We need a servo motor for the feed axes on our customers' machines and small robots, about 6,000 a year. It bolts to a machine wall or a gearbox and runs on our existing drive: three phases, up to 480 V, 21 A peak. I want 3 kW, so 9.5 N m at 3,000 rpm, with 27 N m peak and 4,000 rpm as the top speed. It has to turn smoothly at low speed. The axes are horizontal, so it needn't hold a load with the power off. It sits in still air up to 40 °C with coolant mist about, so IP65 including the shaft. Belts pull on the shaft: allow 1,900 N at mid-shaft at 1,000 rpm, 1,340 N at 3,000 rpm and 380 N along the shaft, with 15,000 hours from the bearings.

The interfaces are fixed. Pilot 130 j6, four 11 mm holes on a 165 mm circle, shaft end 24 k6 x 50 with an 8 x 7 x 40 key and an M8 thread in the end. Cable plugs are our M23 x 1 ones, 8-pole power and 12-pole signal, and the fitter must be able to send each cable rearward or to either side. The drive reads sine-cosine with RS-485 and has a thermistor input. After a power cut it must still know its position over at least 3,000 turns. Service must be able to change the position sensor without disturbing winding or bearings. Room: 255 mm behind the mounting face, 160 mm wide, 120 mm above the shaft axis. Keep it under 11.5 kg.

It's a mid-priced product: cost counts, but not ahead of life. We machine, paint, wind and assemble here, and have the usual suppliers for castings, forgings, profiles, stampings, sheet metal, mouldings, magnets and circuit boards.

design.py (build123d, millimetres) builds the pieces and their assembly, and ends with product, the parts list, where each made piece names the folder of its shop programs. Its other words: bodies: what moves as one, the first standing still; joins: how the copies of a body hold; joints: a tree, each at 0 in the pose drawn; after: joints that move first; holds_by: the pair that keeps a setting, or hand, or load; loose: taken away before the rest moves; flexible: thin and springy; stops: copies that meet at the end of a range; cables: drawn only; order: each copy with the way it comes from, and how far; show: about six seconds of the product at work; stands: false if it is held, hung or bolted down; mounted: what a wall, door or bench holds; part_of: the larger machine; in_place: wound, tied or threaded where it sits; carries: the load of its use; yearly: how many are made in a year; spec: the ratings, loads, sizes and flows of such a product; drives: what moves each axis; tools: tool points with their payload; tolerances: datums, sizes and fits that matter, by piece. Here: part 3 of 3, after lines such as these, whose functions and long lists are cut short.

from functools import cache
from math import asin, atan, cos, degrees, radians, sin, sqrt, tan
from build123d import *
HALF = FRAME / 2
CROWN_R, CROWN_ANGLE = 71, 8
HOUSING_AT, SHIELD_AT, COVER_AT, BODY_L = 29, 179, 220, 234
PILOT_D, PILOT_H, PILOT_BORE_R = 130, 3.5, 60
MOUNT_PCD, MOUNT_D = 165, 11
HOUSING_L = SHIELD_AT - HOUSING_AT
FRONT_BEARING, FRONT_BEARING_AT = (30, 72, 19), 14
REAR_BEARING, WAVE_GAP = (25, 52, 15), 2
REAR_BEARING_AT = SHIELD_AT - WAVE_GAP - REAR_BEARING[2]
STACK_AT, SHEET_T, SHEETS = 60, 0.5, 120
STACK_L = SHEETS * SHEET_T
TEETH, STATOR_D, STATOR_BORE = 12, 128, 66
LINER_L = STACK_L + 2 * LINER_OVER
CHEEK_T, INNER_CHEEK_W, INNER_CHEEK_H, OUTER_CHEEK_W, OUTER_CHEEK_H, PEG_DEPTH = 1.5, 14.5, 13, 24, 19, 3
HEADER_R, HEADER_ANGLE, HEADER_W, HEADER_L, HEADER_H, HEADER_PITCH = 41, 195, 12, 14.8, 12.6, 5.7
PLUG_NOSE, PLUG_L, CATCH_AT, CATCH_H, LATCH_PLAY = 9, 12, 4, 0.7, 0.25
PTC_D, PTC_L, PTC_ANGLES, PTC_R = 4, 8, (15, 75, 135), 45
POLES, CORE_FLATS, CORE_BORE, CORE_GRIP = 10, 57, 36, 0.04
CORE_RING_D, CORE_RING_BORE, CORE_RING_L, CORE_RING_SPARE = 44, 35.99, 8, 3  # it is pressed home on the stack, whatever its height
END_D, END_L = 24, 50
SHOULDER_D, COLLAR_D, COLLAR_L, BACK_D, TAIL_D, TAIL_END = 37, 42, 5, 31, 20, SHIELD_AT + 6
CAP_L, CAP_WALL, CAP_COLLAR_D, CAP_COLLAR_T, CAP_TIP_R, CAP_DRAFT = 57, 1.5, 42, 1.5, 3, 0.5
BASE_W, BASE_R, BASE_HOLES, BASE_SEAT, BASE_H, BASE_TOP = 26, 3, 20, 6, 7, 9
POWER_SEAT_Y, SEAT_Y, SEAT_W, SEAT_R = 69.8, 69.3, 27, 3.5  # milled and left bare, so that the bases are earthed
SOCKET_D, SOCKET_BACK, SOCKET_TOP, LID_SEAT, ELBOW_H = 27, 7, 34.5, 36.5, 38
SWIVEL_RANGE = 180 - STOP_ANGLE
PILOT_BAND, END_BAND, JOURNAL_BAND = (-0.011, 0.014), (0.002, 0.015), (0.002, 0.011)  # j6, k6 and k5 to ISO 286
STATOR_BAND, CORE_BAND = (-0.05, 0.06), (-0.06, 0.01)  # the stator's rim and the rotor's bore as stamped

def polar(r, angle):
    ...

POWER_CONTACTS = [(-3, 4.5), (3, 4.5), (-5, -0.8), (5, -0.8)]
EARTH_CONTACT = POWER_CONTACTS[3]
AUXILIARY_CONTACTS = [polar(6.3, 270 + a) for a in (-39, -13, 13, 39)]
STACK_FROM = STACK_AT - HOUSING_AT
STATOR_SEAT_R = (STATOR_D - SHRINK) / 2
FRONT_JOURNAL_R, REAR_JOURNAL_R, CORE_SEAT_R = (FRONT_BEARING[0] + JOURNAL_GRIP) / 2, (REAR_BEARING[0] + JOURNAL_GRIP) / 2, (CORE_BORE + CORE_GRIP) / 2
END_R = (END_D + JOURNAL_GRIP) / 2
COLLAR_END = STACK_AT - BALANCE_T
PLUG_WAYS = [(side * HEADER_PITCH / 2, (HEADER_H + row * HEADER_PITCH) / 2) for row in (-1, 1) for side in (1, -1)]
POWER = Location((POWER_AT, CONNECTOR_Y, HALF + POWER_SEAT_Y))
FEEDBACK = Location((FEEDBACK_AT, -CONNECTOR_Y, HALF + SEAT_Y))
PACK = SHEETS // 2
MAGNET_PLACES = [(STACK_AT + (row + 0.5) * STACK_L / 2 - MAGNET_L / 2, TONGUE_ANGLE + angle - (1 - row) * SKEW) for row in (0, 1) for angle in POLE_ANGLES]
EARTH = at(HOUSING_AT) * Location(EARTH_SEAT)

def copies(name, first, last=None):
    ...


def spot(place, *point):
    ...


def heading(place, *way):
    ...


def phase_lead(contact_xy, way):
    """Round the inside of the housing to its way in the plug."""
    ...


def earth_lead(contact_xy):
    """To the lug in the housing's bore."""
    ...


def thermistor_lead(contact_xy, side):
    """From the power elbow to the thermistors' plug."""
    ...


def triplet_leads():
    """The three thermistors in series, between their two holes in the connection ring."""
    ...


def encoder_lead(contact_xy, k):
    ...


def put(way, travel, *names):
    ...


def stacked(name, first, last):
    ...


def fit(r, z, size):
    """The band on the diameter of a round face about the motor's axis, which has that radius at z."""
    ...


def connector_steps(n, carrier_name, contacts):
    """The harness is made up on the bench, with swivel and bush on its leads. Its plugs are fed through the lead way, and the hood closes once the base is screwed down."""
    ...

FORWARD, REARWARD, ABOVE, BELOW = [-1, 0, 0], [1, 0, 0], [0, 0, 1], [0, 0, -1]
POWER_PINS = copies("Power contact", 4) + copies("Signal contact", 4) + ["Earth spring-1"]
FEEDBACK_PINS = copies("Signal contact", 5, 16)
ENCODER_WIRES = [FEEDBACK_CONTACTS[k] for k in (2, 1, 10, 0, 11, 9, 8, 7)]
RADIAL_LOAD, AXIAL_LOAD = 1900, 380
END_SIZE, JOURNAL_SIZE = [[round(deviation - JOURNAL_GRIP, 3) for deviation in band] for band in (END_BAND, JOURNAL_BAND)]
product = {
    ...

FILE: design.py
    "joins": [
        *[[name, "Shaft-1", "press"] for name in copies("Rotor sheet", SHEETS) + ["Core ring-1", "Front bearing inner-1", "Rear bearing inner-1"]],
        # the interlocks of each pack
        *[[f"Rotor sheet-{k}", f"Rotor sheet-{k + 1}", "press"] for k in range(1, SHEETS) if k != PACK],
        ["Balance plate-1", "Rotor sheet-1", "glue"],
        ["Balance plate-2", f"Rotor sheet-{SHEETS}", "glue"],
        # each magnet is glued to all the sheets under it
        *[[f"Magnet-{k + 1}", f"Rotor sheet-{(1 + 2 * (k // POLES)) * SHEETS // 4}", "glue"] for k in range(2 * POLES)],
        *[["Magnet band-1", name, "glue"] for name in copies("Magnet", 2 * POLES)],
        # the sheets are laser-welded along their notches, and the heated housing is shrunk over the stack
        *[[name, "Housing-1", "press"] for name in copies("Stator sheet", SHEETS)],
        # the impregnating resin bonds the winding, and the connection ring on its twelve pegs
        *[[f"Tooth insulator-{k + 1}", f"Stator sheet-{SHEETS if k >= TEETH else 1}", "glue"] for k in range(2 * TEETH)],
        *[[f"Coil-{k % TEETH + 1}", f"Tooth insulator-{k + 1}", "glue"] for k in range(2 * TEETH)],
        *[[f"Slot liner-{k + 1}", f"Coil-{k + 1}", "glue"] for k in range(TEETH)],
        *[[f"Slot wedge-{k + 1}", f"Coil-{k + 1}", "glue"] for k in range(TEETH)],
        *[[f"Thermistor-{k + 1}", f"Coil-{angle * TEETH // 360 + 1}", "glue"] for k, angle in enumerate(PTC_ANGLES)],
        *[["Connection ring-1", name, "glue"] for name in copies("Tooth insulator", TEETH + 1, 2 * TEETH)],
        *[[f"Coil terminal-{k + 1}", f"Tooth insulator-{TEETH + k // 2 + 1}", "press"] for k in range(2 * TEETH)],
        *[[f"Coil terminal-{k + 1}", f"Coil-{k // 2 + 1}", "solder"] for k in range(2 * TEETH)],
        *[[name, "Connection ring-1", "solder"] for name in copies("Coil terminal", 2 * TEETH) + ["Phase header-1", "Thermistor header-1"]],
        ["Phase plug-1", "Phase header-1", "snap"],
        ["Thermistor plug-1", "Thermistor header-1", "snap"],
        ["Encoder plug-1", "Encoder body-1", "press"],
        ["Shaft seal-1", "Front flange-1", "press"],
        ["Cover gasket-1", "End cover-1", "glue"],
        # m6 pins in the housing's blind H7 holes, shut in by the slotted piece that they clock; drawn size on size
        *[[name, "Housing-1", "press"] for name in copies("Dowel", 2)],
        ["Key-1", "Shaft-1", "press"],
        ["Rating label-1", "Rear shield-1", "glue"],
        ["Warning sign-1", "Housing-1", "glue"],
    ],
    "joints": [
        {"name": "shaft", "type": "hinge", "on": "frame", "moves": "rotor", "at": [0, 0, HALF], "axis": REARWARD},
        {"name": "cap", "type": "slide", "on": "rotor", "moves": "cap", "at": [0, 0, HALF], "axis": FORWARD, "range": [0, END_L + 10], "loose": True},
        *[{"name": f"{name} swivel", "type": "hinge", "on": "frame", "moves": f"{name} elbow", "at": spot(place, 0, 0, BASE_H), "axis": ABOVE,
           "range": [-SWIVEL_RANGE, SWIVEL_RANGE], "holds_by": [f"Friction sleeve-{n}", f"Connector socket-{n}"], **first}
          for n, name, place, first in ((1, "power", POWER, {}), (2, "feedback", FEEDBACK, {"after": {"power swivel": 90}}))],
    ],
    "stops": [{"joint": f"{name} swivel", "at": way * SWIVEL_RANGE, "between": [f"Connector socket-{n}", f"Connector base-{n}"]} for n, name in ((1, "power"), (2, "feedback")) for way in (1, -1)],
    "drives": [{"joint": "shaft", "by": ["Coil-1", "Magnet-1"], "rated": 9.5, "peak": 27, "speed": 3000 * 6, "brake": False}],
    "tools": [{"on": "Shaft-1", "at": [-END_L / 2, 0, HALF], "payload_kg": round(RADIAL_LOAD / 9.81)}],  # the radial limit at 1,000 rpm, given as a mass
    "carries": [{"on": ["Shaft-1"], "newtons": RADIAL_LOAD}],
    # Supply: the inverter in its cabinet gives three phases, to 480 V, 7.8 A at stall and 20.8 A peak; it has the fuses, the current limit and the safe-torque-off stop.
    #   U, V, W: 2 mm contacts of the power elbow, 1.5 mm2 leads, keyed plug, connection ring, twelve coils in star.
    #   Earth: the fourth contact, by its spring to the elbow and by a lead to its own screw in the housing; bases, flange and shield lie on bare faces.
    #   PTC triplet: connection ring, keyed plug, two 1 mm contacts of the power elbow, to the inverter's temperature input, 2.5 V and 1 mA. The other two are for a brake, which isn't fitted.
    # Encoder rail: from the inverter, 7 to 12 V and 60 mA. Supply, ground, sine, cosine, their references and the RS-485 pair: feedback elbow to the encoder's plug.
    "cables": [
        *[{"d": 2.2, "finish": f"{colour} plastic", "through": phase_lead(POWER_CONTACTS[k], way)} for k, way, colour in zip((0, 1, 2), PLUG_WAYS, ("brown", "black", "grey"))],
        {"d": 2.2, "finish": "green plastic", "through": earth_lead(EARTH_CONTACT)},
        *[{"d": 0.9, "finish": "blue plastic", "through": thermistor_lead(AUXILIARY_CONTACTS[k], side)} for k, side in ((1, -1), (2, 1))],
        *[{"d": 0.9, "finish": "blue plastic", "through": lead} for lead in triplet_leads()],
        *[{"d": 0.9, "finish": f"{colour} plastic", "through": encoder_lead(ENCODER_WIRES[k], k)} for k, colour in enumerate(("red", "blue", "white", "brown", "pink", "black", "grey", "purple"))],
    ],
    "order": [
        {"put": ["Housing-1"]},
        {"group": "stator", "steps": [
            *stacked("Stator sheet", 1, SHEETS),
            put(REARWARD, LINER_L + 5, *copies("Slot liner", TEETH)),
            put(FORWARD, 10, *copies("Tooth insulator", TEETH)),
            put(REARWARD, 10, *copies("Tooth insulator", TEETH + 1, 2 * TEETH)),
            put(REARWARD, 15, *copies("Coil terminal", 2 * TEETH)),
            {"put": copies("Coil", TEETH), "in_place": "wound"},
            put(REARWARD, LINER_L + OUTER_CHEEK_H, *copies("Slot wedge", TEETH)),
            put(REARWARD, 20, *copies("Thermistor", len(PTC_ANGLES))),
            {"group": "ring", "steps": [{"put": ["Connection ring-1"]}, put(REARWARD, 10, "Phase header-1", "Thermistor header-1")]},
            put(REARWARD, 15, "@ring")]},
        put(REARWARD, HOUSING_L, "@stator"),
        put(FORWARD, 15, "Front O-ring-1"),
        put(FORWARD, 15, "Dowel-1"),
        put(REARWARD, 10, "Dowel-2"),
        {"group": "front end", "steps": [
            {"put": ["Front flange-1"]},
            put(REARWARD, 30, "Front bearing outer-1", "Front bearing inner-1"),
            put(REARWARD, 10, "Bearing keeper-1"),
            put(REARWARD, 20, *copies("Keeper screw", 4)),
            {"group": "rotor", "steps": [
                {"put": ["Shaft-1"]},
                {"group": "front pack", "steps": stacked("Rotor sheet", 1, PACK)},
                {"group": "rear pack", "steps": stacked("Rotor sheet", PACK + 1, SHEETS)},
                *[put(REARWARD, TAIL_END - COLLAR_END + 2, name) for name in ("Balance plate-1", "@front pack", "@rear pack", "Balance plate-2", "Core ring-1")],
                *[put([0, *polar(1, angle)], 10, f"Magnet-{k + 1}") for k, (_, angle) in enumerate(MAGNET_PLACES)],
                {"put": ["Magnet band-1"], "in_place": "wound"},
                # pressed by its inner ring, while the shaft's collar stands on the anvil
                put(REARWARD, 30, "Rear bearing outer-1", "Rear bearing inner-1")]},
            put(REARWARD, END_L + STACK_AT, "@rotor"),
            put(FORWARD, 70, "Bearing circlip-1"),
            {"group": "seal", "steps": [{"put": ["Shaft seal-1", "Seal case-1", "Garter spring-1"]}]},
            put(FORWARD, 70, "@seal")]},
        put(FORWARD, TAIL_END - HOUSING_AT + 10, "@front end"),
        put(FORWARD, 45, *copies("Flange screw", 8)),
        *connector_steps(1, "Power carrier-1", POWER_PINS),
        {"put": ["Phase plug-1"], "path": [[0, *polar(PLUG_NOSE + 0.5, HEADER_ANGLE - 90)], [50, 0, 0]]},
        put(REARWARD, 45, "Thermistor plug-1"),
        put(heading(EARTH, 0, 0, 1), 60, "Toothed washer-1"),
        {"put": ["Earth lug-1"], "path": [heading(EARTH, 0, 0, 12), [45, 0, 0]]},
        put(heading(EARTH, 0, 0, 1), 60, "Earth screw-1"),
        {"group": "rear end", "steps": [{"put": ["Rear shield-1"]}, put(FORWARD, 20, "Rear O-ring-1"), put(FORWARD, 25, "Wave washer-1"), put(FORWARD, 15, "Bearing O-ring-1")]},
        put(REARWARD, 30, "@rear end"),
        put(REARWARD, 55, *copies("Shield screw", 4)),
        put(REARWARD, 50, "Encoder body-1", "Encoder shaft-1"),
        put(REARWARD, 65, "Encoder screw-1"),
        put(REARWARD, 45, *copies("Spring plate screw", 2)),
        *connector_steps(2, "Feedback carrier-1", FEEDBACK_PINS),
        {"put": ["Encoder plug-1"], "path": [[0, 0, 8], [20, 0, 0]]},
        {"group": "cover", "steps": [{"put": ["End cover-1"]}, put(FORWARD, 15, "Cover gasket-1")]},
        put(REARWARD, 15, "@cover"),
        put(REARWARD, 25, *copies("Cover screw", 4)),
        put([0, 1, 0], 10, "Rating label-1"),
        put(ABOVE, 10, "Warning sign-1"),
        put(BELOW, 10, "Key-1"),
        put(FORWARD, END_L + 10, "Shaft cap-1"),
    ],
    "show": [
        {"move": {"cap": END_L + 10}, "seconds": 1},
        {"move": {"power swivel": 90, "feedback swivel": -90}, "seconds": 1},
        {"move": {"shaft": 1440}, "seconds": 2, "steady": True},
        {"move": {"shaft": 720}, "seconds": 1},
        {"move": {"power swivel": 0, "feedback swivel": 0}, "seconds": 1},
    ],
    "tolerances": {
        "Front flange": {"features": [fit(PILOT_D / 2, -PILOT_H / 2, PILOT_BAND)]},
        "Housing": {"features": [fit(STATOR_SEAT_R, STACK_FROM + STACK_L / 2, "JS7")]},
        "Stator sheet": {"features": [fit(STATOR_D / 2, SHEET_T / 2, STATOR_BAND)]},
        "Rotor sheet": {"features": [fit(CORE_BORE / 2, SHEET_T / 2, CORE_BAND)]},
        "Core ring": {"features": [fit(CORE_RING_BORE / 2, CORE_RING_L / 2, "JS7")]},
        "Shaft": {"features": [
            fit(END_R, -END_L / 2, END_SIZE), fit(CORE_SEAT_R, STACK_AT + STACK_L / 2, "h6"),
            fit(FRONT_JOURNAL_R, FRONT_BEARING_AT + FRONT_BEARING[2] / 2, JOURNAL_SIZE), fit(REAR_JOURNAL_R, REAR_BEARING_AT + REAR_BEARING[2] / 2, JOURNAL_SIZE)]},
    },
    "part_of": "servo axis of a machine or robot",
    "stands": False,
    "mounted": ["Front flange-1"],
    "spec": {
        "size": [BODY_L + CAP_L, 2 * CROWN_R, HALF + POWER_SEAT_Y + ELBOW_H],
        "grams": 10000,
        "mates": [["Front flange-1", f"PCD {MOUNT_PCD}"], ["Shaft-1", "M8"], ["Connector shell-1", "M23x1"]],
        "volts": 480, "watts": 3000, "ip": 65,
        "loads": [{"joint": "shaft", "newton_metres": 27}, {"on": "Shaft-1", "newtons": RADIAL_LOAD, "way": BELOW, "at": [-END_L / 2, 0, HALF]},
                  {"on": "Shaft-1", "newtons": AXIAL_LOAD, "way": REARWARD, "at": [-END_L, 0, HALF]}],
    },
}
